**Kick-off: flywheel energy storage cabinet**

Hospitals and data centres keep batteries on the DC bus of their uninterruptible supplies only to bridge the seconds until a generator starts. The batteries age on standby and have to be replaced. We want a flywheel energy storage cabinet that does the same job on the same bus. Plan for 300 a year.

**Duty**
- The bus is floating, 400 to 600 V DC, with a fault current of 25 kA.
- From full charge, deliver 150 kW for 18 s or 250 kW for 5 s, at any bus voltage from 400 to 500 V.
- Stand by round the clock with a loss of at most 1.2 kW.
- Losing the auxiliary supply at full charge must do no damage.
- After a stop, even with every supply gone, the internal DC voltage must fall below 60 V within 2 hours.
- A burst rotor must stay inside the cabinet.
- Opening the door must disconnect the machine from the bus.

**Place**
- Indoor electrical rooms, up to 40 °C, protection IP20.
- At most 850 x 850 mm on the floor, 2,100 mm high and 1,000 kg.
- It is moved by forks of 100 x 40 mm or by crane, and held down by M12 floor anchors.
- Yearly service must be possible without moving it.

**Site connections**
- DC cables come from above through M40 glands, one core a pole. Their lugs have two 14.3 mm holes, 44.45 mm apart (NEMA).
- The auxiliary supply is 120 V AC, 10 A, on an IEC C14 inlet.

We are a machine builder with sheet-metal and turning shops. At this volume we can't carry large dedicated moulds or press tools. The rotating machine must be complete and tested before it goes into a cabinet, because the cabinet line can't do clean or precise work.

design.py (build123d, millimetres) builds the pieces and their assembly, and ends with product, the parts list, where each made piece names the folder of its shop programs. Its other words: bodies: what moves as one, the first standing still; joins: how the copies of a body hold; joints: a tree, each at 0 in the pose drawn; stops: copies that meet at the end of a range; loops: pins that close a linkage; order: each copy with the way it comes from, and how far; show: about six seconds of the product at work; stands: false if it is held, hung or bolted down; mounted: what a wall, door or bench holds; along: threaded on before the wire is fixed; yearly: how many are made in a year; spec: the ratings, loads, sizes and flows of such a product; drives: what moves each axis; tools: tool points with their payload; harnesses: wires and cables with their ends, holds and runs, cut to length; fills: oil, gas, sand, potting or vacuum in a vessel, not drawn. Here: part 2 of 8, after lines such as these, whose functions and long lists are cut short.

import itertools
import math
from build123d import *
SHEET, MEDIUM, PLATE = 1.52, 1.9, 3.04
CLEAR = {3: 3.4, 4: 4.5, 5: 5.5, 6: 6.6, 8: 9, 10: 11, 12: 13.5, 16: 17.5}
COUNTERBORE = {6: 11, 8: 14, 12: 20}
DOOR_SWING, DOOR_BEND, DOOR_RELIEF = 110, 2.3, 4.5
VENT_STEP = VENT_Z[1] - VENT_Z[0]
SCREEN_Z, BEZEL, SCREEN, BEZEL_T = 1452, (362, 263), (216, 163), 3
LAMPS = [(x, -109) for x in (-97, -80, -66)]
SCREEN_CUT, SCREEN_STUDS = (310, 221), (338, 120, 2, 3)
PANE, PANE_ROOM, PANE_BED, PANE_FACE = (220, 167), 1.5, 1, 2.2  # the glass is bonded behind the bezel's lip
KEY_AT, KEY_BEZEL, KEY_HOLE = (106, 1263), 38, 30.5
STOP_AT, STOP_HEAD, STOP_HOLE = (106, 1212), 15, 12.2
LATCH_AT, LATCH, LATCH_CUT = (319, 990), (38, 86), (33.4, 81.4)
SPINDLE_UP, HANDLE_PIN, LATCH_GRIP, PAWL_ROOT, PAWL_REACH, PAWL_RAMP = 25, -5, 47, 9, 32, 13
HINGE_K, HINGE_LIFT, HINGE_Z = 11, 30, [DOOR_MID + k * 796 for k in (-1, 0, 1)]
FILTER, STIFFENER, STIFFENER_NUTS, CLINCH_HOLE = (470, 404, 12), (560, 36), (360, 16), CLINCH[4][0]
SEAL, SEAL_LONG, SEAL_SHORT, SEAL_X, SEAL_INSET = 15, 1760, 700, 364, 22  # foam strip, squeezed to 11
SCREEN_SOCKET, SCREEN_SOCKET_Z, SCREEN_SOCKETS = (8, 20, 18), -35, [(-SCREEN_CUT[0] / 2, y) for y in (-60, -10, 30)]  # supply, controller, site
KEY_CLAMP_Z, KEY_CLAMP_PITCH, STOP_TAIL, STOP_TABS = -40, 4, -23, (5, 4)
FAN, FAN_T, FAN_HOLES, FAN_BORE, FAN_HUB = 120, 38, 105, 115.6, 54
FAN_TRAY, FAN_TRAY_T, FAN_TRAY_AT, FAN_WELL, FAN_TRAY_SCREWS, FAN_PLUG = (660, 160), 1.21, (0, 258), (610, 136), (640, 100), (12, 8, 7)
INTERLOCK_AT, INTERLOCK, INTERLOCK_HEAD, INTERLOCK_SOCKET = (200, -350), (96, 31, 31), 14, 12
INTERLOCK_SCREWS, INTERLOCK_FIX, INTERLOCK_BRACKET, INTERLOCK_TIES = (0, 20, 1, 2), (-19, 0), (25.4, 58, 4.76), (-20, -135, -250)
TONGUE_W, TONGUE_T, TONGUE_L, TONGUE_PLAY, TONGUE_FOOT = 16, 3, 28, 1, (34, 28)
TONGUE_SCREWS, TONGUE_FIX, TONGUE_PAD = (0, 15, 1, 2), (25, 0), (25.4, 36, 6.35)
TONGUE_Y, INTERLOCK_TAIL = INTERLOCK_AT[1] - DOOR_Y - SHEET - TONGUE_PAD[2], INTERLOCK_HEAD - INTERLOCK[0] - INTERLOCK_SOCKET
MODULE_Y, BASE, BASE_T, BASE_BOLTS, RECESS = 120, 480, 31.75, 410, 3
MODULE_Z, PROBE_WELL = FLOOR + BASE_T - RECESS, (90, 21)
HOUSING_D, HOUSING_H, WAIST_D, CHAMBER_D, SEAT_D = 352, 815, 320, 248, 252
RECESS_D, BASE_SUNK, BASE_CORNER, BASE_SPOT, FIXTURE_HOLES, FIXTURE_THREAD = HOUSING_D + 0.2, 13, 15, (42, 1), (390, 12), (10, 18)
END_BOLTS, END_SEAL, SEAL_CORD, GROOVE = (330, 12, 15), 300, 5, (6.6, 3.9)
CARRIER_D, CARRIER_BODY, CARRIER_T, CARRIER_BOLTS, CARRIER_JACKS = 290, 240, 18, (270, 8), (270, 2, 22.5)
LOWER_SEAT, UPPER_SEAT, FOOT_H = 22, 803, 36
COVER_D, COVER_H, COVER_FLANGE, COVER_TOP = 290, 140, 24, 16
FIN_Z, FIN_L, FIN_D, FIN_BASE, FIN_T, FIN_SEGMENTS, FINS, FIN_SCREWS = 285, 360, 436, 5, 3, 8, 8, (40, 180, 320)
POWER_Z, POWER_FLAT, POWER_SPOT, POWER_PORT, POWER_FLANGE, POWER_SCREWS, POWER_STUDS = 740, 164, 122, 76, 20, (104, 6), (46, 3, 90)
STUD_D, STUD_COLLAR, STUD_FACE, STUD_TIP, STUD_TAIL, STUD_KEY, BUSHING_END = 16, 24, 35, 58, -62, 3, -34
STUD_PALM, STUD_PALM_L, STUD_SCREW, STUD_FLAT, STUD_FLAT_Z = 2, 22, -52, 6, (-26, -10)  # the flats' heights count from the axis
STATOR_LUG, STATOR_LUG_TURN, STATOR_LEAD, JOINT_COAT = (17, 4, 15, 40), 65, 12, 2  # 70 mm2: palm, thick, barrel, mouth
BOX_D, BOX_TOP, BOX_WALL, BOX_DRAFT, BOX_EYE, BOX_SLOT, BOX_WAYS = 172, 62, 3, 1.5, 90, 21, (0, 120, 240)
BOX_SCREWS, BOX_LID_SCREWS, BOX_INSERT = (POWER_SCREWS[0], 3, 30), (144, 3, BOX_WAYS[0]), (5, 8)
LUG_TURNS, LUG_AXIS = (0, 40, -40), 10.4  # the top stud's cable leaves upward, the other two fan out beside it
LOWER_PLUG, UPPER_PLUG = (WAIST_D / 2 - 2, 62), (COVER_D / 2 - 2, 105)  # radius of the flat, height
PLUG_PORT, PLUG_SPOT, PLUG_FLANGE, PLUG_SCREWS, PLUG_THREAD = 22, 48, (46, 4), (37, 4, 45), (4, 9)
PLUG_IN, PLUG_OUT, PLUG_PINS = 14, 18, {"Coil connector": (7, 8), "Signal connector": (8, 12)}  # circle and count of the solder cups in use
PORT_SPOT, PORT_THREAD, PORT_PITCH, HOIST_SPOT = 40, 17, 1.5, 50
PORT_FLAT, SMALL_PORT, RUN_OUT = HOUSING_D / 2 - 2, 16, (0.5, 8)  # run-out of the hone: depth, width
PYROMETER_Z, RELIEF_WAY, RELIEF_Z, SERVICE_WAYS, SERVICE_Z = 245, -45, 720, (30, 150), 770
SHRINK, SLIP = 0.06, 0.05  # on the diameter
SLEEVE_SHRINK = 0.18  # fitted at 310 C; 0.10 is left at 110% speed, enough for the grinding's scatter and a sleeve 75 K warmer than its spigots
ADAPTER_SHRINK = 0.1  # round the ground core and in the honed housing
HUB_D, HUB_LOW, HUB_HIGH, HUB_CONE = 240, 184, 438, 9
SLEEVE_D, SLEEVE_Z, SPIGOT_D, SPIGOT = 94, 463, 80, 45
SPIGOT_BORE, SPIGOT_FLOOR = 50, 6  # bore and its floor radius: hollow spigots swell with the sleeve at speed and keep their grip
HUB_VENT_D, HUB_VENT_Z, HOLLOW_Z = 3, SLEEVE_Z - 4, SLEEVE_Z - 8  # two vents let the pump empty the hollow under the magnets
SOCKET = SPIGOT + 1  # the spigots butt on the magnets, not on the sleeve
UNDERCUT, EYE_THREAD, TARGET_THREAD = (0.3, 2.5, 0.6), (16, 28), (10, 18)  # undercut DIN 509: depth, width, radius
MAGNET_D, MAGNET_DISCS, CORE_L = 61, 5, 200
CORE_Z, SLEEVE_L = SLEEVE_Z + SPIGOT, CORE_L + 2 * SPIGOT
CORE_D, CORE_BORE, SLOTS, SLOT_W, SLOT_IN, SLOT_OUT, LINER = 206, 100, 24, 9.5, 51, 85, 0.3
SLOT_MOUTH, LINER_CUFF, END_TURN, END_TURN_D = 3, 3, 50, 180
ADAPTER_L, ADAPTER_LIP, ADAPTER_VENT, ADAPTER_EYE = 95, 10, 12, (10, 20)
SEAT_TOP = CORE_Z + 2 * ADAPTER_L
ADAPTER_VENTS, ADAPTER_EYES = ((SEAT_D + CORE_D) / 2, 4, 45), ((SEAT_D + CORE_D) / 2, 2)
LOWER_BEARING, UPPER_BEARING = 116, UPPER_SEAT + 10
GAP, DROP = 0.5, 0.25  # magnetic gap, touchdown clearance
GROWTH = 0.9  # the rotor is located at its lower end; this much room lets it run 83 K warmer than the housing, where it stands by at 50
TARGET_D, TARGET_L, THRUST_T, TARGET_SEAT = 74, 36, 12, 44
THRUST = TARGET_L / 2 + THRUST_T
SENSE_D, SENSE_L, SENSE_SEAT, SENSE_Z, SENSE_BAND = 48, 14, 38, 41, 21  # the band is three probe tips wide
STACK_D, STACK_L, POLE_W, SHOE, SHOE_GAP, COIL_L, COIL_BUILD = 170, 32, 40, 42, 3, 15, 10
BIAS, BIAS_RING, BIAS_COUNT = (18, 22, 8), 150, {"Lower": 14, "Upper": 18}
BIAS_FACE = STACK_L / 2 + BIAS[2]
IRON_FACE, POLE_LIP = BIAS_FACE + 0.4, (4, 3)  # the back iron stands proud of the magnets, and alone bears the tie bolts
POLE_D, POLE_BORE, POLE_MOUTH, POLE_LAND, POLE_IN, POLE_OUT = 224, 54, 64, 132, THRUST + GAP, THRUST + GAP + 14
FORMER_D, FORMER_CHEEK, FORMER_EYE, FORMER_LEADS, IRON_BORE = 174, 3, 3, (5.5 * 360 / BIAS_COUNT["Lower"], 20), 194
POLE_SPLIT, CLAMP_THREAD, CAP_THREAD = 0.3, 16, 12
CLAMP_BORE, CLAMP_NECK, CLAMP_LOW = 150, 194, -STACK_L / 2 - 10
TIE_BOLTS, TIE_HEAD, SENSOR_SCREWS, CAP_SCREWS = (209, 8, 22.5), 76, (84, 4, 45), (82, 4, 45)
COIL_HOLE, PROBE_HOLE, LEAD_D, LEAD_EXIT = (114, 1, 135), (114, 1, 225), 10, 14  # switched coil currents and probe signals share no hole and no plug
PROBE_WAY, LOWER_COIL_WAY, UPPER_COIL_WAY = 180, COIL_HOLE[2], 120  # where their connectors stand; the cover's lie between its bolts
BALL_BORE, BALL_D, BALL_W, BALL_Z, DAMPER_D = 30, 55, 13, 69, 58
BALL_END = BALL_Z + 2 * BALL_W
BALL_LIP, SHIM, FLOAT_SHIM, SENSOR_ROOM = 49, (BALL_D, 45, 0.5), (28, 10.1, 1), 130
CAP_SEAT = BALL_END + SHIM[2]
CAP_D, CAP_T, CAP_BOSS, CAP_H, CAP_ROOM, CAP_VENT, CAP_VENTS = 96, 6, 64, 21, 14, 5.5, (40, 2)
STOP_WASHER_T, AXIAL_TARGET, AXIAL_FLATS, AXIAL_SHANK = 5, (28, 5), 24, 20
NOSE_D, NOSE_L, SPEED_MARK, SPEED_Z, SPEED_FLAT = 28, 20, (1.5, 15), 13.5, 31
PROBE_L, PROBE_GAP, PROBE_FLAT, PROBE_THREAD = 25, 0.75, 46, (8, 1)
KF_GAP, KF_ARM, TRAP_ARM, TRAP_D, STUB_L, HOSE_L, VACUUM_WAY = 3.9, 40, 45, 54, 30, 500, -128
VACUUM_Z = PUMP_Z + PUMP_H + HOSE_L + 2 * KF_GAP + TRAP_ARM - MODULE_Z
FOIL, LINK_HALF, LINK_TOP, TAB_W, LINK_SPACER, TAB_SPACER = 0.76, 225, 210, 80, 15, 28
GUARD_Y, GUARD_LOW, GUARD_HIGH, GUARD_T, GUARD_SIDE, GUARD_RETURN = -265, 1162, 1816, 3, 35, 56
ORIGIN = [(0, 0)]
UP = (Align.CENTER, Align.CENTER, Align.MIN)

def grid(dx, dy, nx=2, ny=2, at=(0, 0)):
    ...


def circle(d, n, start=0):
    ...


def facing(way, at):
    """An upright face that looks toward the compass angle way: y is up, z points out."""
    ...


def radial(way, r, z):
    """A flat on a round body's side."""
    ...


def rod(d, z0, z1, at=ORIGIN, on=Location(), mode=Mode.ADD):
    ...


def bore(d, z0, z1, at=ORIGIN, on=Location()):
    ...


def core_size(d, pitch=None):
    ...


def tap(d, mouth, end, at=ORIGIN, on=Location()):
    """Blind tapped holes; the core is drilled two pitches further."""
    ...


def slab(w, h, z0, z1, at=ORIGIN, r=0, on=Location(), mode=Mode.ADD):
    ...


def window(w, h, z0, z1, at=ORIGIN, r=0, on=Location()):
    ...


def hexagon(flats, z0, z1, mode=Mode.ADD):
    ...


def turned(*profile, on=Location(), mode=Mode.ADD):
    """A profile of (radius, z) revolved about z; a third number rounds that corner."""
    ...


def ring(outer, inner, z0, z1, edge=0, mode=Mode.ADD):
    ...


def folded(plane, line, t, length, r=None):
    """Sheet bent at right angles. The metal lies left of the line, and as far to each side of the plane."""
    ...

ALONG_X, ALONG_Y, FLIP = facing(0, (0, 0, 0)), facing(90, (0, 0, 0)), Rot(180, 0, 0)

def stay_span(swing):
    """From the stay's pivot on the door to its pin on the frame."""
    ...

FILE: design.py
def make_door_stay():  # the slot's far end stops the door
    shut, full = stay_span(0).length - 5, stay_span(DOOR_SWING).length - 0.15
    with BuildPart() as stay:
        with BuildSketch():
            with Locations((full / 2, 0)):
                SlotCenterToCenter(full, 24)
            with Locations(((shut + full) / 2, 0)):
                SlotCenterToCenter(full - shut, 8.3, mode=Mode.SUBTRACT)
            Circle(8.3 / 2, mode=Mode.SUBTRACT)
        extrude(amount=PLATE)
    return stay.part


def make_door_stiffener():  # spot-welded above and below each vent field
    crown, web, foot = FILTER[2] - SHEET, STIFFENER[1] / 2 - SHEET, STIFFENER[1] / 2 + 12
    with BuildPart() as stiffener:
        folded(Plane.YZ, [(-foot, 0), (-web, 0), (-web, crown), (web, crown), (web, 0), (foot, 0)], SHEET, STIFFENER[0])
        bore(CLINCH_HOLE, crown, FILTER[2], grid(*STIFFENER_NUTS))
    return stiffener.part


FILTER_SCREWS = grid(STIFFENER_NUTS[0], VENT_STEP - STIFFENER_NUTS[1])


def make_filter_holder():
    w, h, t = FILTER
    with BuildPart() as holder:
        folded(Plane.XZ, [(-w / 2, 3), (-w / 2, t), (w / 2, t), (w / 2, 3)], SHEET, h - 4)
        slab(w - 10, VENT_STEP - 2, t, t + SHEET, r=3)
        window(w / 2 - 22, h / 2 - 22, t, t + SHEET, grid(w / 2 - 10, h / 2 - 10), r=5)
        bore(CLEAR[4], t, t + SHEET, FILTER_SCREWS)
    return holder.part


def make_filter():
    with BuildPart() as mat:
        slab(FILTER[0], FILTER[1], 0, FILTER[2])
        chamfer(mat.faces().sort_by(Axis.Z)[-1].edges(), 2)
    return mat.part


def make_door_seal(length):
    with BuildPart() as seal:
        slab(length, SEAL - 2, 0, SEAL)
    return seal.part


def hinge_leaf(side, z0, z1):
    """A leaf rolled round the pin, as it lies with the hinge shut."""
    slab(30, 2.5, z0, z1, [(15, side * (HINGE_K - 2.5) / 2)])
    rod(HINGE_K, z0, z1)


def make_hinge_frame_leaf():
    with BuildPart() as leaf:
        hinge_leaf(1, -40, -0.5)
        turned((0, -0.5), (HINGE_K / 2, -0.5), (HINGE_K / 2, 0.48), (3, 0.48), (3, HINGE_LIFT - 1), (2, HINGE_LIFT), (0, HINGE_LIFT))  # thrust ring and pin
    return leaf.part


def make_hinge_door_leaf():
    with BuildPart() as leaf:
        hinge_leaf(-1, 0.5, 40)
        bore(6.1, 0, 40)
    return leaf.part


def make_touch_panel():
    with BuildPart() as case:
        slab(*BEZEL, 0, BEZEL_T, r=2)
        chamfer(case.faces().sort_by(Axis.Z)[-1].edges(), 0.8)
        slab(SCREEN_CUT[0] - 1, SCREEN_CUT[1] - 1, -50, 0, r=3)
        rod(4, -10, 0, grid(*SCREEN_STUDS))
        window(*SCREEN, PANE_FACE, BEZEL_T)
        window(PANE[0] + 2 * PANE_ROOM, PANE[1] + 2 * PANE_ROOM, PANE_BED, PANE_FACE)
        bore(5, 1, BEZEL_T, LAMPS)
        window(*SCREEN_SOCKET[:2], SCREEN_SOCKET_Z - SCREEN_SOCKET[2] / 2, SCREEN_SOCKET_Z + SCREEN_SOCKET[2] / 2, SCREEN_SOCKETS)
    return case.part


def make_touch_glass():
    with BuildPart() as glass:
        slab(*PANE, PANE_BED, PANE_FACE)
    return glass.part


def make_status_lens():
    with BuildPart() as lens:
        rod(5, 1, BEZEL_T)
    return lens.part


def make_key_switch():
    with BuildPart() as body:
        r = KEY_BEZEL / 2
        turned((0, -16), (15, -16), (15, 0), (r, 0), (r, 2), (r - 4, 5), (11.1, 5), (11.1, -10), (0, -10))
        slab(20, 20, -48, -16, r=2)  # contact block
        bore(3, -10, -8, grid(KEY_CLAMP_PITCH, 0, 4, 1, (0, KEY_CLAMP_Z)), ALONG_X)
    return body.part


def make_key_plug():
    with BuildPart() as plug:
        turned((0, -10), (11, -10), (11, 6), (10, 7), (0, 7))
        window(2, 10, -5, 7, on=Rot(0, 0, 45))  # keyway
    return plug.part


def make_panel_nut(d, flats, high):
    with BuildPart() as nut:
        hexagon(flats, 0, high)
        bore(d, 0, high)
    return nut.part


def make_stop_switch():
    with BuildPart() as body:
        r = STOP_HEAD / 2
        turned((0, -18), (5, -18), (5, -12), (6, -12), (6, 0), (r, 0), (r, 0.7), (r - 0.8, 1.5), (4.6, 1.5), (4.6, -2.5), (0, -2.5))
        slab(0.5, 2.2, STOP_TAIL, -18, grid(*STOP_TABS))  # tabs of its two contacts
    return body.part


def make_stop_button():
    with BuildPart() as button:
        rod(9, -1, 1.8)
        fillet(button.edges().sort_by(Axis.Z)[-1], 0.25)
    return button.part


def make_latch_cup():  # the origin of the latch's pieces is the spindle
    with BuildPart() as cup:
        middle = [(0, -SPINDLE_UP)]
        slab(*LATCH, 0, 2.5, middle, r=6)
        chamfer(cup.faces().sort_by(Axis.Z)[-1].edges(), 1)
        slab(LATCH_CUT[0] - 0.4, LATCH_CUT[1] - 0.4, -16, 0, middle, r=3)
        rod(20, -30, -16)
        window(29, 77, -13, 2.5, middle, r=3)
        bore(10.1, -30, 0)
    return cup.part


def make_latch_handle():
    with BuildPart() as handle:
        rod(13, -10, 10, [(0, HANDLE_PIN)], ALONG_X)
        slab(20, 20, -4, 1.5, [(0, -10)])
        slab(28, 44, -3, 1.5, [(0, -37)], r=3)
        bore(16, 0.7, 1.5, [(0, -49)])  # thumb dish
        bore(4.1, -10, 10, [(0, HANDLE_PIN)], ALONG_X)
        window(6.2, 14, -12, 0.2, [(0, 1.5)])  # fork over the spindle
    return handle.part


def make_latch_spindle():
    with BuildPart() as spindle:
        rod(10, -LATCH_GRIP, -13)
        rod(13, -13, -12)
        slab(6, 8, -12, HANDLE_PIN)
        rod(8, -3, 3, [(0, HANDLE_PIN)], ALONG_X)
        rod(4, -10, 10, [(0, HANDLE_PIN)], ALONG_X)
        slab(7, 7, -LATCH_GRIP - 4, -LATCH_GRIP)  # square that drives the pawl
        rod(6, -LATCH_GRIP - 13, -LATCH_GRIP)
    return spindle.part


def make_latch_pawl():  # turned open, its ramp clears the post by 4
    with BuildPart() as pawl:
        slab(22, 18, -4, 0, [(2, 0)], r=4)
        with BuildSketch(Plane.YZ.offset(PAWL_ROOT)):
            Polygon((-9, 0), (-9, -4), (-4, -4), (PAWL_RAMP - 2, -9.5), (PAWL_RAMP, -6), (-3, 0), align=None)  # the ramp draws the door onto its seal
        extrude(amount=PAWL_REACH - PAWL_ROOT)
        window(7, 7, -4, 0)
    return pawl.part


def make_latch_clamp():
    with BuildPart() as clamp:
        low, high = -SPINDLE_UP - LATCH[1] / 2, -SPINDLE_UP + LATCH[1] / 2
        folded(Plane.YZ, [(high, -SHEET), (high, -17), (low, -17), (low, -SHEET)], 2, 28)
        bore(20.3, -19, -17)
    return clamp.part


TONGUE_SEAT = Pos(0, TONGUE_Y, INTERLOCK[2] / 2) * Rot(90, 0, 0)


def make_door_switch():  # both contacts are closed only while the tongue is in; drawing it out forces them open (EN ISO 14119, type 2)
    long, wide, high = INTERLOCK
    with BuildPart() as body:
        slab(long, wide, 0, high, [(INTERLOCK_HEAD - long / 2, 0)], r=2)
        rod(12, INTERLOCK_TAIL, INTERLOCK_TAIL + INTERLOCK_SOCKET, [(0, high / 2)], ALONG_X)  # socket M12
        bore(4.3, 0, high, grid(*INTERLOCK_SCREWS, INTERLOCK_FIX))
        window(TONGUE_T + 2 * TONGUE_PLAY, TONGUE_W + 2 * TONGUE_PLAY, 0, TONGUE_L + 3, on=TONGUE_SEAT)
    return body.part


def make_switch_tongue():  # 575 from the hinge, it swings 0.5 sideways over its 20 in the switch
    long, wide = TONGUE_FOOT
    with BuildPart() as tongue:
        folded(Plane.XZ, [(-TONGUE_T / 2, TONGUE_L), (-TONGUE_T / 2, 0), (long, 0)], TONGUE_T, TONGUE_W)
        chamfer(tongue.edges().filter_by(Axis.X).group_by(Axis.Z)[-1], 2)
        slab(long / 2, wide, 0, TONGUE_T, [(0.75 * long, 0)], r=3)
        window(8, 8, -TONGUE_T, TONGUE_T, [(0, TONGUE_L - 8)], on=ALONG_X)  # the switch's cam hooks in here
        bore(CLEAR[4], 0, TONGUE_T, grid(*TONGUE_SCREWS, TONGUE_FIX))
    return tongue.part


def make_tongue_pad():  # welded to the door's skin
    wide, long, t = TONGUE_PAD
    with BuildPart() as pad:
        slab(wide, long, -t, 0)
        bore(4, -t, 0, grid(*TONGUE_SCREWS))
    return pad.part


def make_switch_bracket():  # lapped under the shelf's front rail
    wide, long, t = INTERLOCK_BRACKET
    with BuildPart() as bracket:
        slab(wide, long, -t, 0, [(0, INTERLOCK[1] / 2 + 2 - long / 2)])
        bore(4, -t, 0, grid(*INTERLOCK_SCREWS))
    return bracket.part


def make_fan_frame():
    with BuildPart() as frame:
        for z in (0, FAN_T - 5):
            slab(FAN, FAN, z, z + 5, r=6)
        rod(FAN - 0.4, 0, FAN_T)
        bore(FAN_BORE, 0, FAN_T)
        rod(FAN_HUB, 0, 4.5)
        slab(FAN_BORE + 2, 4.6, 0, 4.5)
        slab(4.6, FAN_BORE + 2, 0, 4.5)
        rod(12, 0, 28)  # bearing tube
        bore(4.3, 0, FAN_T, grid(FAN_HOLES, FAN_HOLES))
    return frame.part


def make_fan_plug():
    wide, long, high = FAN_PLUG
    with BuildPart() as plug:
        slab(wide, long, FAN_T - high, FAN_T, [(0, (FAN + long) / 2)], r=1)
    return plug.part


def make_fan_rotor():
    low, high, tip = 4.9, FAN_T - 0.5, FAN_BORE / 2 - 1.5
    with BuildPart() as blade:
        for r, lean in ((FAN_HUB / 2 - 5, 48), (tip + 2, 28)):
            c, s = math.cos(math.radians(lean)), math.sin(math.radians(lean))
            half = 0.46 * (high - low) / s
            with BuildSketch(Plane((r, 0, (low + high) / 2), (0, c, s), (1, 0, 0))):
                with BuildLine():
                    ThreePointArc((-half, 0), (0, half * 0.14 + 1.3), (half, 0))
                    ThreePointArc((half, 0), (0, half * 0.14), (-half, 0))
                make_face()
        loft()
        rod(2 * tip, low, high, mode=Mode.INTERSECT)
    with BuildPart() as rotor:
        rod(FAN_HUB, low, high)
        fillet(rotor.edges().group_by(Axis.Z)[-1], 2)
        with PolarLocations(0, 5):
            add(blade.part)
        bore(12.1, low, 28)
    return rotor.part


def make_fan_guard():
    low, high = 3.5, 6  # the grid stands clear of the blades
    with BuildPart() as guard:
        slab(FAN, FAN, 0, high, r=6)
        bore(FAN_BORE, 0, high)
        rod(38, low, high)
        for d in range(50, 110, 14):
            ring(d + 1.6, d - 1.6, low, high)
        for turn in (45, 135):
            slab(FAN + 10, 3, low, high, on=Rot(0, 0, turn))
        rod(4.33, -5, 0, grid(FAN_HOLES, FAN_HOLES))  # push pins
    return guard.part


# ---------------------------------------------------------------- rotor


def shaft_seat(d, shoulder, end):
    """A ground seat, from the undercut at its shoulder to the lead-in at its end."""
    r, way, (deep, wide, corner) = d / 2, math.copysign(1, end - shoulder), UNDERCUT
    return [(r - deep, shoulder, corner), (r - deep, shoulder + way * wide / 2), (r, shoulder + way * wide), (r, end - way), (r - 0.5, end)]


def shaft_seats(middle, way, shoulder, end):
    """Outward from a bearing's middle: seats of the bearing and sensor targets, then the touchdown journal."""
    steps = [middle + way * z for z in (-THRUST, SENSE_Z, shoulder, end)]
    return list(zip((TARGET_SEAT + SHRINK, SENSE_SEAT + SHRINK, BALL_BORE - 2 * DROP), steps, steps[1:]))


def spigot_hollow(mouth, floor):
    r = SPIGOT_BORE / 2
    return [(r + 0.5, mouth), (r, mouth + math.copysign(1, floor - mouth)), (r, floor, SPIGOT_FLOOR)]


JOURNAL_END = BALL_END + DROP - FLOAT_SHIM[2]
STUB_FOOT, STUB_TOP, HUB_TAIL = CORE_Z + CORE_L - UPPER_BEARING, CAP_SEAT + NOSE_L, LOWER_BEARING - JOURNAL_END
HUB_VENTS, HUB_VENT_L = [Rot(0, 0, way) * facing(0, (SLEEVE_D / 2, 0, HUB_VENT_Z)) for way in (90, 270)], (SLEEVE_D - SPIGOT_BORE) / 2 + HUB_VENT_D
HUB_SPIGOT, HUB_SEATS = (SPIGOT_D + SLEEVE_SHRINK, SLEEVE_Z, CORE_Z), shaft_seats(LOWER_BEARING, -1, BALL_Z - DROP, JOURNAL_END)
STUB_SPIGOT, STUB_SEATS = (SPIGOT_D + SLEEVE_SHRINK, STUB_FOOT + SPIGOT, STUB_FOOT), shaft_seats(-GROWTH, 1, BALL_Z - GROWTH, BALL_END + 3)


def make_hub():  # unbored, so that its centre bears half the stress: 715 MPa, and 865 at 110% speed, against a core yield of 1200
    # The steel is remelted H13, which hardens through this section in a gas quench
    r, neck, foot, crown = HUB_D / 2, SENSE_D / 2, HUB_LOW - HUB_CONE, HUB_HIGH + HUB_CONE
    tail = [corner for seat in HUB_SEATS for corner in shaft_seat(*seat)]
    with BuildPart() as hub:
        turned((0, HUB_TAIL), *tail[::-1], (neck, LOWER_BEARING + THRUST), (neck, foot, 4), (55, foot), (r - 3, HUB_LOW - 3), (r, HUB_LOW), (r, HUB_HIGH),
               (r - 3, HUB_HIGH + 3), (60, crown), (SLEEVE_D / 2, crown, 8), (SLEEVE_D / 2, SLEEVE_Z), *shaft_seat(*HUB_SPIGOT), *spigot_hollow(CORE_Z, HOLLOW_Z), (0, HOLLOW_Z))
        for face in HUB_VENTS:
            bore(HUB_VENT_D, -HUB_VENT_L, 0, on=face)
        tap(TARGET_THREAD[0], HUB_TAIL, HUB_TAIL + TARGET_THREAD[1])  # takes a lifting eye until the axial target is fitted
    return hub.part


def make_motor_magnet():  # magnetised across the diameter
    with BuildPart() as disc:
        rod(MAGNET_D + SLEEVE_SHRINK, 0, CORE_L / MAGNET_DISCS)
        chamfer(disc.edges().filter_by(GeomType.CIRCLE), 0.5)
    return disc.part


def make_rotor_sleeve():  # nonmagnetic; its wall keeps the first bending speed, 43,500 rpm or more, above the overspeed of 39,600
    # Its tube is cold-drawn and never annealed: it yields at 860 MPa or more, against 570 from fit and speed
    r, socket, bore_r, (deep, wide, _) = SLEEVE_D / 2, SPIGOT_D / 2, MAGNET_D / 2, UNDERCUT
    end = [(bore_r, SOCKET + 1), (bore_r + 0.5, SOCKET), (socket + deep, SOCKET), (socket + deep, SOCKET - wide), (socket, SOCKET - 2 * wide),
           (socket, 1), (socket + 0.5, 0), (r - 0.5, 0), (r, 0.5)]
    with BuildPart() as sleeve:
        turned(*end, *[(x, SLEEVE_L - z) for x, z in end[::-1]])
    return sleeve.part


def make_stub_shaft():  # bored through, to lighten the overhang
    collar, nose, (deep, long) = STUB_SPIGOT[1], NOSE_D / 2, SPEED_MARK
    with BuildPart() as shaft:
        turned((0, collar), *spigot_hollow(STUB_FOOT, collar)[::-1], *shaft_seat(*STUB_SPIGOT)[::-1], (SLEEVE_D / 2, collar), (SLEEVE_D / 2, collar + 7),
               (32, collar + 15, 4), (32, STUB_SEATS[0][1]), *[corner for seat in STUB_SEATS for corner in shaft_seat(*seat)][:-1],
               (nose, STUB_SEATS[-1][2] + 0.5), (nose, STUB_TOP - 1), (nose - 1, STUB_TOP), (0, STUB_TOP))
        bore(core_size(EYE_THREAD[0]), collar, STUB_TOP)
        tap(EYE_THREAD[0], STUB_TOP, STUB_TOP - EYE_THREAD[1])  # the whole rotor is lifted here
        window(2 * deep, NOSE_D, STUB_TOP - long, STUB_TOP, [(nose, 0)])  # marks each turn for the speed probe
    return shaft.part


def make_thrust_ring():
    with BuildPart() as thrust:
        ring(TARGET_D, TARGET_SEAT, 0, THRUST_T, 0.5)
    return thrust.part


def make_bearing_target():
    with BuildPart() as stack:
        ring(TARGET_D, TARGET_SEAT, -TARGET_L / 2, TARGET_L / 2)
    return stack.part


def make_sensor_target():  # solid, of the steel that eddy-current probes are calibrated on
    with BuildPart() as target:
        ring(SENSE_D, SENSE_SEAT, 0, SENSE_BAND, 0.5)
    return target.part


def make_axial_target():  # a screw that clamps the stop washer; the axial probe reads its head
    r, high, shank_r = AXIAL_TARGET[0] / 2, AXIAL_TARGET[1], TARGET_THREAD[0] / 2
    with BuildPart() as target:
        turned((0, -AXIAL_SHANK), (shank_r - 1, -AXIAL_SHANK), (shank_r, 1 - AXIAL_SHANK), (shank_r, 0, 0.4), (r, 0), (r, high - 0.5), (r - 0.5, high), (0, high))
        slab(AXIAL_FLATS, 2 * r + 2, -AXIAL_SHANK, high, mode=Mode.INTERSECT)
    return target.part


def make_stop_washer():  # stops the rotor upward on the lower touchdown bearing
    with BuildPart() as washer:
        ring(SENSE_SEAT, TARGET_THREAD[0] + 0.2, 0, STOP_WASHER_T, 0.5)
    return washer.part


# ---------------------------------------------------------------- magnetic and touchdown bearings


def make_pole_stack():
    with BuildPart() as stack:
        with BuildSketch():
            Rectangle(2 * SHOE, 2 * SHOE)
            Circle(52, mode=Mode.INTERSECT)
            Rectangle(STACK_D - 20, POLE_W)
            Rectangle(POLE_W, STACK_D - 20)
            Circle(TARGET_D / 2 + GAP, mode=Mode.SUBTRACT)
            for turn in (45, 135):
                Rectangle(110, SHOE_GAP, rotation=turn, mode=Mode.SUBTRACT)  # parts the four shoes
        extrude(amount=STACK_L / 2, both=True)
        ring(STACK_D, 132, -STACK_L / 2, STACK_L / 2)
    return stack.part


def make_radial_coil():  # 42 turns, 16 mH an axis: 24 V drive the full 5 A up to 48 Hz, and 330 N at the conical mode of 137 Hz
    with BuildPart() as coil:
        w, h = POLE_W + 0.6, STACK_L + 0.6
        slab(w + 2 * COIL_BUILD, h + 2 * COIL_BUILD, 0, COIL_L, r=COIL_BUILD + 1)
        window(w, h, 0, COIL_L, r=1)
    return coil.part

def make_bias_magnet():  # magnetised along z, like poles toward the stack
    with BuildPart() as magnet:
        Box(*BIAS, align=UP)
    return magnet.part


POLE_THROAT = [(POLE_MOUTH / 2, POLE_OUT), (POLE_BORE / 2, POLE_IN + 2), (POLE_BORE / 2, POLE_IN)]  # flared, so that little flux leaks to the shaft


def pole_recess(face):
    return [(POLE_LAND / 2, POLE_IN, 1.5), (POLE_LAND / 2, face + 0.5), (POLE_LAND / 2 + 0.5, face)]


def make_outer_pole():  # its land carries the magnets and centres the pole stack
    r, land = (POLE_D - SLIP) / 2, STACK_D / 2
    with BuildPart() as pole:
        turned(*POLE_THROAT, *pole_recess(BIAS_FACE), (land - 0.5, BIAS_FACE), (land, BIAS_FACE + 1), (land, POLE_IN, 0.4), (r - 0.5, POLE_IN), (r, POLE_IN + 0.5),
               (r, POLE_OUT - 0.5), (r - 0.5, POLE_OUT))
        bore(CLEAR[6], POLE_IN, POLE_OUT, circle(*TIE_BOLTS))
        bore(LEAD_D, POLE_IN, POLE_OUT, circle(*COIL_HOLE) + circle(*PROBE_HOLE))
        bore(4, POLE_IN, POLE_OUT, circle(*SENSOR_SCREWS))
    return pole.part


def make_half_pole():  # two close over the thrust ring; each slides in on the back iron, clear of the magnets, until its lip stops it
    pilot, r, rim = POLE_D / 2, POLE_D / 2 + POLE_LIP[0], IRON_FACE - POLE_LIP[1]
    with BuildPart() as pole:
        turned(*POLE_THROAT, *pole_recess(IRON_FACE), (pilot, IRON_FACE, 0.4), (pilot, rim + 0.5), (pilot + 0.5, rim), (r - 0.5, rim), (r, rim + 0.5), (r, POLE_OUT - 0.5), (r - 0.5, POLE_OUT))
        bore(6, IRON_FACE, POLE_OUT, circle(*TIE_BOLTS))
        split(bisect_by=Plane.YZ.offset(POLE_SPLIT / 2))
    return pole.part


def make_back_iron():
    with BuildPart() as iron:
        ring(POLE_D - SLIP, IRON_BORE, -IRON_FACE, POLE_IN, 0.5)
        bore(CLEAR[6], -IRON_FACE, POLE_IN, circle(*TIE_BOLTS))
    return iron.part


FORMER_FACE = radial(FORMER_LEADS[0], FORMER_D / 2, FORMER_LEADS[1])


def make_coil_former():  # also centres the pole stack on the outer pole's land
    with BuildPart() as former:
        ring(IRON_BORE - 0.3, STACK_D + SLIP, 0.3 - BIAS_FACE, POLE_IN, 0.5)
        ring(IRON_BORE, FORMER_D, FORMER_CHEEK - BIAS_FACE, POLE_IN - FORMER_CHEEK, mode=Mode.SUBTRACT)
        bore(FORMER_EYE, -3, 1, on=FORMER_FACE)  # leads, between two magnets
    return former.part


def make_axial_coil():  # 300 turns; at 5 A it and the upper pole lift 1600 N from rest and 2230 afloat, against a rotor of 1150
    with BuildPart() as coil:
        ring(IRON_BORE - 2, FORMER_D, FORMER_CHEEK - BIAS_FACE, POLE_IN - FORMER_CHEEK)
    return coil.part


def recess(d, mouth, floor, corner=0.4):
    """A bored seat with a lead-in at its mouth."""
    r = d / 2
    turned((0, mouth), (r + 0.5, mouth), (r, mouth + math.copysign(1, floor - mouth)), (r, floor, corner), (0, floor), mode=Mode.SUBTRACT)


def make_clamp_ring():  # its lower half is necked, to stand clear of the top power stud's joint
    rim, neck, lip = (POLE_D - SLIP) / 2, CLAMP_NECK / 2, CLAMP_BORE / 2
    with BuildPart() as clamp:
        turned((lip, CLAMP_LOW + 0.5), (lip + 0.5, CLAMP_LOW), (neck - 6, CLAMP_LOW), (neck, CLAMP_LOW + 6), (neck, 0, 1), (rim - 0.5, 0), (rim, 0.5),
               (rim, POLE_IN - 0.5), (rim - 0.5, POLE_IN), (lip, POLE_IN))
        recess(STACK_D + SLIP, POLE_IN, -STACK_L / 2, 0.1)
        tap(6, POLE_IN, POLE_IN - CLAMP_THREAD, circle(*TIE_BOLTS))
    return clamp.part


def make_sensor_ring():
    with BuildPart() as holder:
        ring(CAP_D, 56, 0, SENSE_L, 0.5)
        slab(2 * PROBE_FLAT, 2 * PROBE_FLAT, 0, SENSE_L, mode=Mode.INTERSECT)
        bore(CLEAR[4], 0, SENSE_L, circle(*SENSOR_SCREWS))
        for on in (ALONG_X, ALONG_Y):
            bore(PROBE_THREAD[0], -CAP_D, CAP_D, [(0, SENSE_L / 2)], on)
    return holder.part


def carrier_seats(mouth):
    """Seats of the magnetic bearing, the sensors and the touchdown pair, bored in line."""
    recess(POLE_D, mouth, POLE_OUT)
    recess(SENSOR_ROOM, POLE_OUT, BALL_Z - 5, 1.5)
    bore(BALL_LIP, 0, BALL_Z)
    recess(DAMPER_D, CAP_SEAT, BALL_Z - SHIM[2])
    bore(CLEAR[6], POLE_OUT, TIE_HEAD, circle(*TIE_BOLTS))
    tap(5, CAP_SEAT, CAP_SEAT - CAP_THREAD, circle(*CAP_SCREWS))


def carrier_flange(z):
    ring(CARRIER_D - SLIP, POLE_D, z, z + CARRIER_T, 0.5)
    bore(CLEAR[8], z, z + CARRIER_T, circle(*CARRIER_BOLTS))
    bore(COUNTERBORE[8], z + CARRIER_T / 2, z + CARRIER_T, circle(*CARRIER_BOLTS))
    bore(8, z, z + CARRIER_T, circle(*CARRIER_JACKS))  # jacking screws ease it against the magnets' pull


LEAD_EXITS = [radial(way, CARRIER_BODY / 2, LOWER_BEARING - LOWER_PLUG[1]) for way in (PROBE_WAY, LOWER_COIL_WAY)]


def make_lower_carrier():
    seat = LOWER_BEARING - LOWER_SEAT
    with BuildPart() as carrier:
        carrier_flange(seat)
        rod(CARRIER_BODY, 0, seat + CARRIER_T)
        carrier_seats(0)
        recess(180, seat + CARRIER_T, CAP_SEAT, 1.5)
        bore(COUNTERBORE[6], TIE_HEAD, seat + CARRIER_T, circle(*TIE_BOLTS))
        bore(LEAD_D, POLE_OUT, CAP_SEAT, circle(*PROBE_HOLE))  # the axial probe's lead; it also vents the room below
        for face in LEAD_EXITS:
            bore(LEAD_EXIT, (COIL_HOLE[0] - CARRIER_BODY) / 2, 0, on=face)
    return carrier.part


def make_upper_carrier():
    seat = UPPER_SEAT - UPPER_BEARING
    with BuildPart() as carrier:
        carrier_flange(seat)
        rod(CARRIER_BODY, seat, TIE_HEAD)
        rod(98, TIE_HEAD, CAP_SEAT)
        carrier_seats(seat)
        bore(LEAD_D, POLE_OUT, TIE_HEAD, circle(*COIL_HOLE) + circle(*PROBE_HOLE))
    return carrier.part


def cap_body(*inside):
    """A cap that clamps a touchdown pair by its outer rings."""
    r, boss = CAP_D / 2, CAP_BOSS / 2
    turned((BALL_LIP / 2, 0), (r - 0.5, 0), (r, 0.5), (r, CAP_T - 0.5), (r - 0.5, CAP_T), (boss, CAP_T, 0.4), (boss, CAP_H - 0.5), (boss - 0.5, CAP_H), *inside)
    bore(CLEAR[5], 0, CAP_T, circle(*CAP_SCREWS))


def make_bearing_cap():  # clamps the pair that bears the rotor at rest, and holds the axial probe next to the thrust bearing
    hole = PROBE_THREAD[0] / 2
    with BuildPart() as cap:
        cap_body((hole, CAP_H), (hole, CAP_ROOM), (BALL_LIP / 2, CAP_ROOM, 1))
        bore(CAP_VENT, CAP_ROOM, CAP_H, circle(*CAP_VENTS))
    return cap.part


def make_sensor_cap():  # holds the speed probe
    with BuildPart() as cap:
        cap_body((20.5, CAP_H), (20, CAP_H - 0.5), (20, 2), (BALL_LIP / 2, 2, 0.4))
        window(4, CAP_BOSS, CAP_T + 0.5, CAP_H, [(-SPEED_FLAT - 2, 0)])  # seat of the lock nut
        bore(PROBE_THREAD[0], 0, SPEED_FLAT, on=radial(180, 0, SPEED_Z))
    return cap.part


def make_bearing_shim():  # one each side of a pair, chosen by measure: the inner sets the rotor's drop, the outer makes up the pair's width under the cap
    with BuildPart() as shim:
        ring(*SHIM[:2], -SHIM[2], 0)
    return shim.part


def make_float_shim():  # under the stop washer, thinner by what the pair lacks in width: sets the rotor's rise
    with BuildPart() as shim:
        ring(*FLOAT_SHIM[:2], 0, FLOAT_SHIM[2])
    return shim.part


def make_position_probe():  # the tip is z = 0
    with BuildPart() as probe:
        turned((0, 0), (3.3, 0), (3.3, 2), (4, 2.5), (4, PROBE_L), (0, PROBE_L))
    return probe.part


BALL, BALL_TRACK = 7.25, (BALL_BORE + BALL_D) / 4


def make_touchdown_outer_ring():
    with BuildPart() as race:
        with BuildSketch(Plane.XZ):
            back, front = BALL_TRACK + 0.2 * BALL, BALL_TRACK + 0.47 * BALL
            Polygon((back, 0), (BALL_D / 2, 0), (BALL_D / 2, BALL_W), (front, BALL_W), (front, BALL_W / 2), (back, BALL_W / 2), align=None)
            with Locations((BALL_TRACK, BALL_W / 2)):
                Circle(0.52 * BALL, mode=Mode.SUBTRACT)
        revolve(axis=Axis.Z)
        chamfer(race.edges().filter_by(GeomType.CIRCLE).group_by(SortBy.RADIUS)[-1], 1)
    return race.part


def make_touchdown_inner_ring():  # stands still until the rotor lands in it
    with BuildPart() as race:
        ring(2 * BALL_TRACK - 0.6 * BALL, BALL_BORE, 0, BALL_W, 0.5)
        ring(2 * BALL_TRACK + 1.7, 2 * BALL_TRACK - 1.7, 1, BALL_W - 1)  # cage
        with Locations((0, 0, BALL_W / 2)), PolarLocations(BALL_TRACK, 15):
            Sphere(BALL / 2)
    return race.part


def make_damper_ring():
    with BuildPart() as damper:
        ring(DAMPER_D, BALL_D, 0, 2 * BALL_W)
    return damper.part


# ---------------------------------------------------------------- stator and vacuum housing


def slot_section(inset):
    """A round-bottomed stator slot along +x."""
    r, centre = SLOT_W / 2 - inset, SLOT_OUT - SLOT_W / 2
    with BuildSketch(mode=Mode.PRIVATE) as slot:
        with Locations((centre, 0)):
            Circle(r)
            Rectangle(centre - SLOT_IN, 2 * r, align=(Align.MAX, Align.CENTER))
    return slot.sketch


def make_stator_core():
    slot = slot_section(0)
    with BuildPart() as core:
        with BuildSketch():
            Circle((CORE_D + ADAPTER_SHRINK) / 2)
            Circle(CORE_BORE / 2, mode=Mode.SUBTRACT)
            with PolarLocations(0, SLOTS):
                add(slot, mode=Mode.SUBTRACT)
            with PolarLocations(SLOT_IN, SLOTS):
                Rectangle(10, SLOT_MOUTH, mode=Mode.SUBTRACT)
        extrude(amount=CORE_L)
    return core.part


def make_slot_liner():
    outer, inner = slot_section(0), slot_section(LINER)
    with BuildPart() as liner:
        with BuildSketch(Plane.XY.offset(-LINER_CUFF)):
            add(outer)
            add(inner, mode=Mode.SUBTRACT)
        extrude(amount=CORE_L + 2 * LINER_CUFF)
    return liner.part


def make_slot_wedge():
    with BuildPart() as wedge:
        slab(FOIL, SLOT_W - 2 * LINER, -LINER_CUFF, CORE_L + LINER_CUFF, [(SLOT_IN + FOIL / 2, 0)])
    return wedge.part


def make_stator_winding():  # two poles, star, two paths of eight turns a phase, four conductors a slot, pitch 10 of 12: 230 V at 600 Hz, 53 uH
    slot = slot_section(LINER)
    with BuildPart() as winding:
        with BuildSketch(Plane.XY.offset(-4)):
            with PolarLocations(0, SLOTS):
                add(slot)
            Circle(SLOT_IN + 1.1, mode=Mode.SUBTRACT)
        extrude(amount=CORE_L + 8)
        for z in (-4 - END_TURN, CORE_L + 4):
            ring(END_TURN_D, 2 * SLOT_IN + 2, z, z + END_TURN)
        ends = winding.faces().sort_by(Axis.Z)
        fillet(ends[0].edges() + ends[-1].edges(), 5)
    return winding.part


def make_adapter_sleeve():  # with the adapter ring it leads the stator's heat to the housing
    with BuildPart() as sleeve:
        ring(SEAT_D + ADAPTER_SHRINK, CORE_D - 8, -ADAPTER_LIP, ADAPTER_L, 0.5)
        recess(CORE_D, ADAPTER_L, 0, 0.1)
        bore(ADAPTER_VENT, -ADAPTER_LIP, ADAPTER_L, circle(*ADAPTER_VENTS))  # the hub's chamber is pumped through these
    return sleeve.part


def make_adapter_ring():
    with BuildPart() as sleeve:
        ring(SEAT_D + ADAPTER_SHRINK, CORE_D, -ADAPTER_L, 0, 0.5)
        bore(ADAPTER_VENT, -ADAPTER_L, 0, circle(*ADAPTER_VENTS))
        tap(ADAPTER_EYE[0], 0, -ADAPTER_EYE[1], circle(*ADAPTER_EYES))  # lifting eyes
    return sleeve.part


def seal_groove(face):
    """The ring lies against the inner wall, where the air presses it."""
    ring(END_SEAL + 2 * GROOVE[0], END_SEAL, face - GROOVE[1], face, mode=Mode.SUBTRACT)


POWER_FACE, VACUUM_FACE = radial(-90, POWER_FLAT, POWER_Z), radial(VACUUM_WAY, PORT_FLAT, VACUUM_Z)
FIN_WAYS = [(k + 0.5) * 360 / FIN_SEGMENTS for k in range(FIN_SEGMENTS)]
PLUG_FACES = [radial(-way, *LOWER_PLUG) for way in (PROBE_WAY, LOWER_COIL_WAY)]  # the lower bearing faces down
COVER_PLUG_FACES, PYROMETER_FACE = [radial(way, *UPPER_PLUG) for way in (PROBE_WAY, UPPER_COIL_WAY)], radial(180, PORT_FLAT, PYROMETER_Z)
RELIEF_FACE, SERVICE_FACES = radial(RELIEF_WAY, PORT_FLAT, RELIEF_Z), [radial(way, PORT_FLAT, SERVICE_Z) for way in SERVICE_WAYS]
HOUSING_PORTS = [(VACUUM_FACE, 20), *[(face, SMALL_PORT) for face in (PYROMETER_FACE, RELIEF_FACE, *SERVICE_FACES)]]
HOIST_FACES = [radial(way, PORT_FLAT, POWER_Z) for way in (0, 180)]
HOUSING_TAPS = [  # thread, its depth, places, face
    (12, 22, circle(*END_BOLTS), FLIP), (10, 19, circle(*END_BOLTS), Pos(0, 0, HOUSING_H)),
    (8, 18, circle(*CARRIER_BOLTS), Pos(0, 0, LOWER_SEAT) * FLIP), (8, 18, circle(*CARRIER_BOLTS), Pos(0, 0, UPPER_SEAT)),
    (6, 12, circle(*POWER_SCREWS), POWER_FACE), (4, 9, circle(*BOX_SCREWS), POWER_FACE), *[(20, 30, ORIGIN, face) for face in HOIST_FACES],
    *[(*PLUG_THREAD, circle(*PLUG_SCREWS), face) for face in PLUG_FACES], *[(5, 9, [(0, z) for z in FIN_SCREWS], radial(way, HOUSING_D / 2, FIN_Z)) for way in FIN_WAYS]]


def make_housing():
    r, waist, pilot, seat, chamber, ledge = HOUSING_D / 2, WAIST_D / 2, CARRIER_D / 2, SEAT_D / 2, CHAMBER_D / 2, CORE_Z - ADAPTER_LIP
    run_out = [(seat, ledge + RUN_OUT[1] + 2), (seat + RUN_OUT[0], ledge + RUN_OUT[1]), (seat + RUN_OUT[0], ledge)]
    with BuildPart() as housing:
        turned((pilot + 1, 0), (r - 1, 0), (r, 1), (r, FOOT_H - 2), (r - 2, FOOT_H), (waist, FOOT_H), (waist, HUB_LOW - 46), (r, HUB_LOW - 16), (r, HOUSING_H - 1), (r - 1, HOUSING_H),
               (pilot + 1, HOUSING_H), (pilot, HOUSING_H - 1), (pilot, UPPER_SEAT), (seat + 1, UPPER_SEAT), (seat + 1, SEAT_TOP + 3), (seat, SEAT_TOP),
               *run_out, (chamber, ledge), (chamber, LOWER_SEAT + 2), (chamber + 1, LOWER_SEAT), (pilot, LOWER_SEAT), (pilot, 1))
        seal_groove(HOUSING_H)
        bore(POWER_SPOT, 0, 20, on=POWER_FACE)
        bore(POWER_PORT, -60, 0, on=POWER_FACE)
        for face in PLUG_FACES:
            bore(PLUG_SPOT, 0, 5, on=face)
            bore(PLUG_PORT, -40, 0, on=face)
        for face, d in HOUSING_PORTS:
            bore(PORT_SPOT, 0, 5, on=face)
            bore(d, -PORT_THREAD, 0, on=face)
            bore(d - PORT_PITCH, -55, 0, on=face)
        for face in HOIST_FACES:
            bore(HOIST_SPOT, 0, 5, on=face)
        for d, deep, at, face in HOUSING_TAPS:
            tap(d, 0, -deep, at, face)
    return housing.part


def make_baseplate():  # the housing's seat is z = 0
    with BuildPart() as plate:
        low = RECESS - BASE_T
        slab(BASE, BASE, low, RECESS, r=BASE_CORNER)
        bore(RECESS_D, 0, RECESS)
        seal_groove(0)
        bore(PROBE_WELL[0], -PROBE_WELL[1], 0)
        bore(CLEAR[12], low, 0, circle(*END_BOLTS))
        bore(COUNTERBORE[12], low, low + BASE_SUNK, circle(*END_BOLTS))
        bore(CLEAR[16], low, RECESS, grid(BASE_BOLTS, BASE_BOLTS))
        bore(BASE_SPOT[0], RECESS - BASE_SPOT[1], RECESS, grid(BASE_BOLTS, BASE_BOLTS))
        tap(FIXTURE_THREAD[0], RECESS, RECESS - FIXTURE_THREAD[1], circle(*FIXTURE_HOLES))  # lifting eyes, and the spin pit's fixture
    return plate.part


def make_cover():
    r, crown, room, pilot = HOUSING_D / 2, COVER_D / 2, CARRIER_BODY / 2 + 5, CARRIER_D / 2 + 0.1
    step = UPPER_SEAT + CARRIER_T - HOUSING_H + 0.5
    with BuildPart() as cover:
        turned((pilot, 0), (r - 1, 0), (r, 1), (r, COVER_FLANGE - 1), (r - 1, COVER_FLANGE), (crown, COVER_FLANGE), (crown, COVER_H - 4), (crown - 4, COVER_H),
               (0, COVER_H), (0, COVER_H - COVER_TOP), (room, COVER_H - COVER_TOP, 3), (room, step), (pilot, step))
        bore(CLEAR[10], 0, COVER_FLANGE, circle(*END_BOLTS))
        for face in COVER_PLUG_FACES:
            bore(PLUG_SPOT, 0, 5, on=face)
            bore(PLUG_PORT, -25, 0, on=face)
            tap(PLUG_THREAD[0], 0, -PLUG_THREAD[1], circle(*PLUG_SCREWS), face)
    return cover.part


def make_fin_segment():
    r, span = HOUSING_D / 2, 360 / FIN_SEGMENTS
    half = math.tan(math.radians(span / 2 - 0.3)) * FIN_D
    with BuildPart() as segment:
        with BuildSketch():
            Circle(r + FIN_BASE + 0.2)
            Polygon((0, 0), (FIN_D, -half), (FIN_D, half), align=None, mode=Mode.INTERSECT)
            with Locations((r + FIN_BASE, 0)):
                Rectangle(2, 12, align=(Align.MIN, Align.CENTER), mode=Mode.SUBTRACT)  # land for the screws
            with PolarLocations(r, FINS, (span / FINS - span) / 2, span):
                Rectangle(FIN_D / 2 - r, FIN_T, align=(Align.MIN, Align.CENTER))
            Circle(r, mode=Mode.SUBTRACT)
        extrude(amount=FIN_L)
        bore(CLEAR[5], r - 1, r + 10, [(0, z) for z in FIN_SCREWS], ALONG_X)
    return segment.part


def make_power_bushing():  # cast round the three studs, whose grooves and flats key into it
    stud = make_power_stud()
    with BuildPart() as bushing:
        turned((0, BUSHING_END), (POWER_PORT / 2 - 1.5, BUSHING_END), (POWER_PORT / 2 - 0.5, 0), (60, 0), (59.5, POWER_FLANGE), (0, POWER_FLANGE))
        ring(92, 84, 0, 2.3, mode=Mode.SUBTRACT)
        bore(CLEAR[6], 0, POWER_FLANGE, circle(*POWER_SCREWS))
        bore(CLEAR[4], 0, POWER_FLANGE, circle(*BOX_SCREWS))
        with Locations(*circle(*POWER_STUDS)):
            add(stud, mode=Mode.SUBTRACT)
    return bushing.part


STUD_SEAT = Pos(0, STUD_PALM, STUD_SCREW) * Rot(-90, 0, 0)


def make_power_stud():  # stud M12 outside; inside, the stator's lug is screwed to its flat from above, before the upper bearing goes in
    r, collar = STUD_D / 2, STUD_COLLAR / 2
    with BuildPart() as stud:
        turned((0, STUD_TAIL), (r - 0.5, STUD_TAIL), (r, STUD_TAIL + 0.5), (r, POWER_FLANGE), (collar, POWER_FLANGE), (collar, STUD_FACE - 0.5), (collar - 0.5, STUD_FACE),
               (6, STUD_FACE, 0.4), (6, STUD_TIP - 1.2), (4.8, STUD_TIP), (0, STUD_TIP))
        Torus(r, STUD_KEY / 2, mode=Mode.SUBTRACT)
        window(STUD_D, STUD_D, *STUD_FLAT_Z, [(0, STUD_FLAT + r)])  # holds the nut's torque in the resin
        window(STUD_D, STUD_D, STUD_TAIL, STUD_TAIL + STUD_PALM_L, [(0, STUD_PALM + r)])
        bore(8, -STUD_D, 0, on=STUD_SEAT)
    return stud.part


def make_stator_lug():  # lug M8, hot-crimped to its lead before the winding is impregnated
    with BuildPart() as terminal:
        lug(8.4, *STATOR_LUG)
    return terminal.part


def make_joint_coat(turn):  # from the resin to the lead's sleeve no metal is bare, for at 1 mbar air strikes at 330 V
    (_, t, barrel, mouth), (across, _, washer), stud, terminal = STATOR_LUG, CONICAL_WASHER, make_power_stud(), make_stator_lug()
    seat, axis, under = STUD_SEAT * Rot(0, 0, turn), [(0, barrel / 2 + 0.2)], -STUD_D / 2 - STUD_PALM
    with BuildPart() as coat:
        rod(STUD_D + 2 * JOINT_COAT, STUD_TAIL - JOINT_COAT - 0.5, BUSHING_END)
        rod(across + 2.5 * JOINT_COAT, under - JOINT_COAT - 0.5, t + washer + JOINT_COAT + 0.5, on=seat)
        rod(CAP_HEAD[8][0] + 2 * JOINT_COAT, 0, barrel + JOINT_COAT + 1, on=seat)
        rod(barrel + 2 * JOINT_COAT, 0, mouth + 2 * JOINT_COAT, axis, seat * ALONG_Y)
        slab(across + 2 * JOINT_COAT, across, -JOINT_COAT - 0.5, t + JOINT_COAT, [(0, across / 2)], on=seat)
        add([stud, seat * terminal], mode=Mode.SUBTRACT)
        bore(STATOR_LEAD, barrel, mouth + 2 * JOINT_COAT, axis, seat * ALONG_Y)
        bore(9, under, t, on=seat)
        bore(across, t, t + washer, on=seat)
        bore(CAP_HEAD[8][0], t, t + washer + 8, on=seat)
    return coat.part


MOTOR_LUGS = [Pos(x, y, STUD_FACE) * Rot(0, 0, turn) for (x, y), turn in zip(circle(*POWER_STUDS), LUG_TURNS)]
BOX_BOSSES = [Rot(0, 0, way) * Pos(BOX_LID_SCREWS[0] / 2, 0) for way in BOX_WAYS]


def make_terminal_box():  # the studs are live for as long as the rotor turns, whatever the breaker does
    floor, inside = POWER_FLANGE + BOX_WALL, BOX_D / 2 - BOX_WALL
    with BuildPart() as box:
        turned((BOX_EYE / 2, POWER_FLANGE), (BOX_D / 2 - BOX_DRAFT, POWER_FLANGE, 1.5 * BOX_WALL), (BOX_D / 2, BOX_TOP),
               (inside, BOX_TOP), (inside - BOX_DRAFT, floor, BOX_WALL / 2), (BOX_EYE / 2 + 0.2, floor))
        for boss in BOX_BOSSES:
            turned((0, floor - 1), (8, floor - 1), (8, floor), (6.5, floor, 1), (5.5, BOX_TOP), (0, BOX_TOP), on=boss)
            with BuildSketch(Plane(boss * Pos(0, 0, floor))):
                Rectangle(11.5, 2.2, align=(Align.MIN, Align.CENTER))  # rib to the wall
            extrude(amount=BOX_TOP - floor - 6, taper=0.7)
            fillet(box.edges(Select.NEW), BOX_WALL / 4)
        bore(BOX_INSERT[0], BOX_TOP - BOX_INSERT[1], BOX_TOP, circle(*BOX_LID_SCREWS))  # the lid's inserts are cast in
        bore(18, POWER_FLANGE, floor, circle(*POWER_SCREWS))  # clear of the feedthrough's bolts
        bore(CLEAR[4], POWER_FLANGE, floor, circle(*BOX_SCREWS))
        for lug_on in MOTOR_LUGS:
            with BuildSketch(Plane(lug_on * ALONG_Y * Pos(0, LUG_AXIS - BOX_SLOT / 2, BOX_EYE / 2))) as notch:
                Trapezoid(BOX_SLOT + 4, 30, 85, rotation=180, align=(Align.CENTER, Align.MAX))
                fillet(notch.vertices().group_by(Axis.Y)[0], BOX_SLOT / 2 - 1)
            extrude(amount=BOX_EYE / 2, mode=Mode.SUBTRACT)
    return box.part


def make_terminal_lid():
    with BuildPart() as lid:
        rod(BOX_D, 0, GUARD_T)
        bore(CLEAR[4], 0, GUARD_T, circle(*BOX_LID_SCREWS))
    return lid.part


def make_o_ring(inner, cord):
    with BuildPart() as seal:
        Torus((inner + cord) / 2, cord / 2)
    return seal.part


def make_hermetic_connector():  # socket M23; the leads are soldered outside, and it goes home without turning
    r, (across, t) = PLUG_PORT / 2 - 0.1, PLUG_FLANGE
    with BuildPart() as connector:
        turned((0, -PLUG_IN), (r - 1, -PLUG_IN), (r, 1 - PLUG_IN), (r, t), (11.5, t), (11.5, PLUG_OUT), (0, PLUG_OUT))
        rod(across, 0, t)
        bore(CLEAR[4], 0, t, circle(*PLUG_SCREWS))
    return connector.part


def make_pyrometer():  # looks at the hub's rim, which can shed heat only by radiation
    with BuildPart() as sensor:
        hexagon(24, 0, 7)
        turned((0, -11), (4, -11), (4, -14), (7, -14), (8, -13), (8, 0), (9, 0), (9, 42), (4, 44), (3.5, 52), (0, 52))
    return sensor.part


def port_nipple():
    """The screw-in end of a small fitting, with its hexagon."""
    shank(SMALL_PORT, 12)
    hexagon(22, 0, 9)


def make_relief_valve():  # the air holds it shut; it lifts if a fault boils gas out of the windings
    with BuildPart() as valve:
        port_nipple()
        turned((0, 9), (8, 9), (8, 14), (10, 16), (10, 48), (8, 50), (8, 72), (6, 74), (0, 74))
        hexagon(19, 52, 62)
        bore(8, -12, 20)
        bore(8, 44, 74)
    return valve.part


def make_service_port():  # for the leak detector, and for dry nitrogen before the housing is opened
    with BuildPart() as port:
        port_nipple()
        turned((0, 9), (5.5, 9), (5.5, 28), (4, 30), (0, 30))
        hexagon(14, 16, 26)  # sealing cap
        bore(5, -12, 6)
    return port.part


def make_stator_thermometer():
    with BuildPart() as sensor:
        slab(20, 6, 0, 3, r=1)
    return sensor.part


# ---------------------------------------------------------------- vacuum line


def kf_port(length, on=Location()):
    """A KF16 flange with its face on z = 0 and its tube behind it."""
    turned((8, 2.5), (8.6, 2.5), (8.6, 0), (15, 0), (15, 3), (10, 4.34), (10, length), (8, length), on=on)


def kf_run(arm):
    """Two KF16 flanges in line, about the origin."""
    kf_port(arm, Pos(0, 0, -arm))
    kf_port(arm, Pos(0, 0, arm) * FLIP)


def make_vacuum_stub():
    with BuildPart() as stub:
        kf_port(STUB_L, Pos(0, 0, STUB_L) * FLIP)
        hexagon(27, 0, 8)
        rod(20, -14, 0)
        bore(14, -14, 8)
    return stub.part
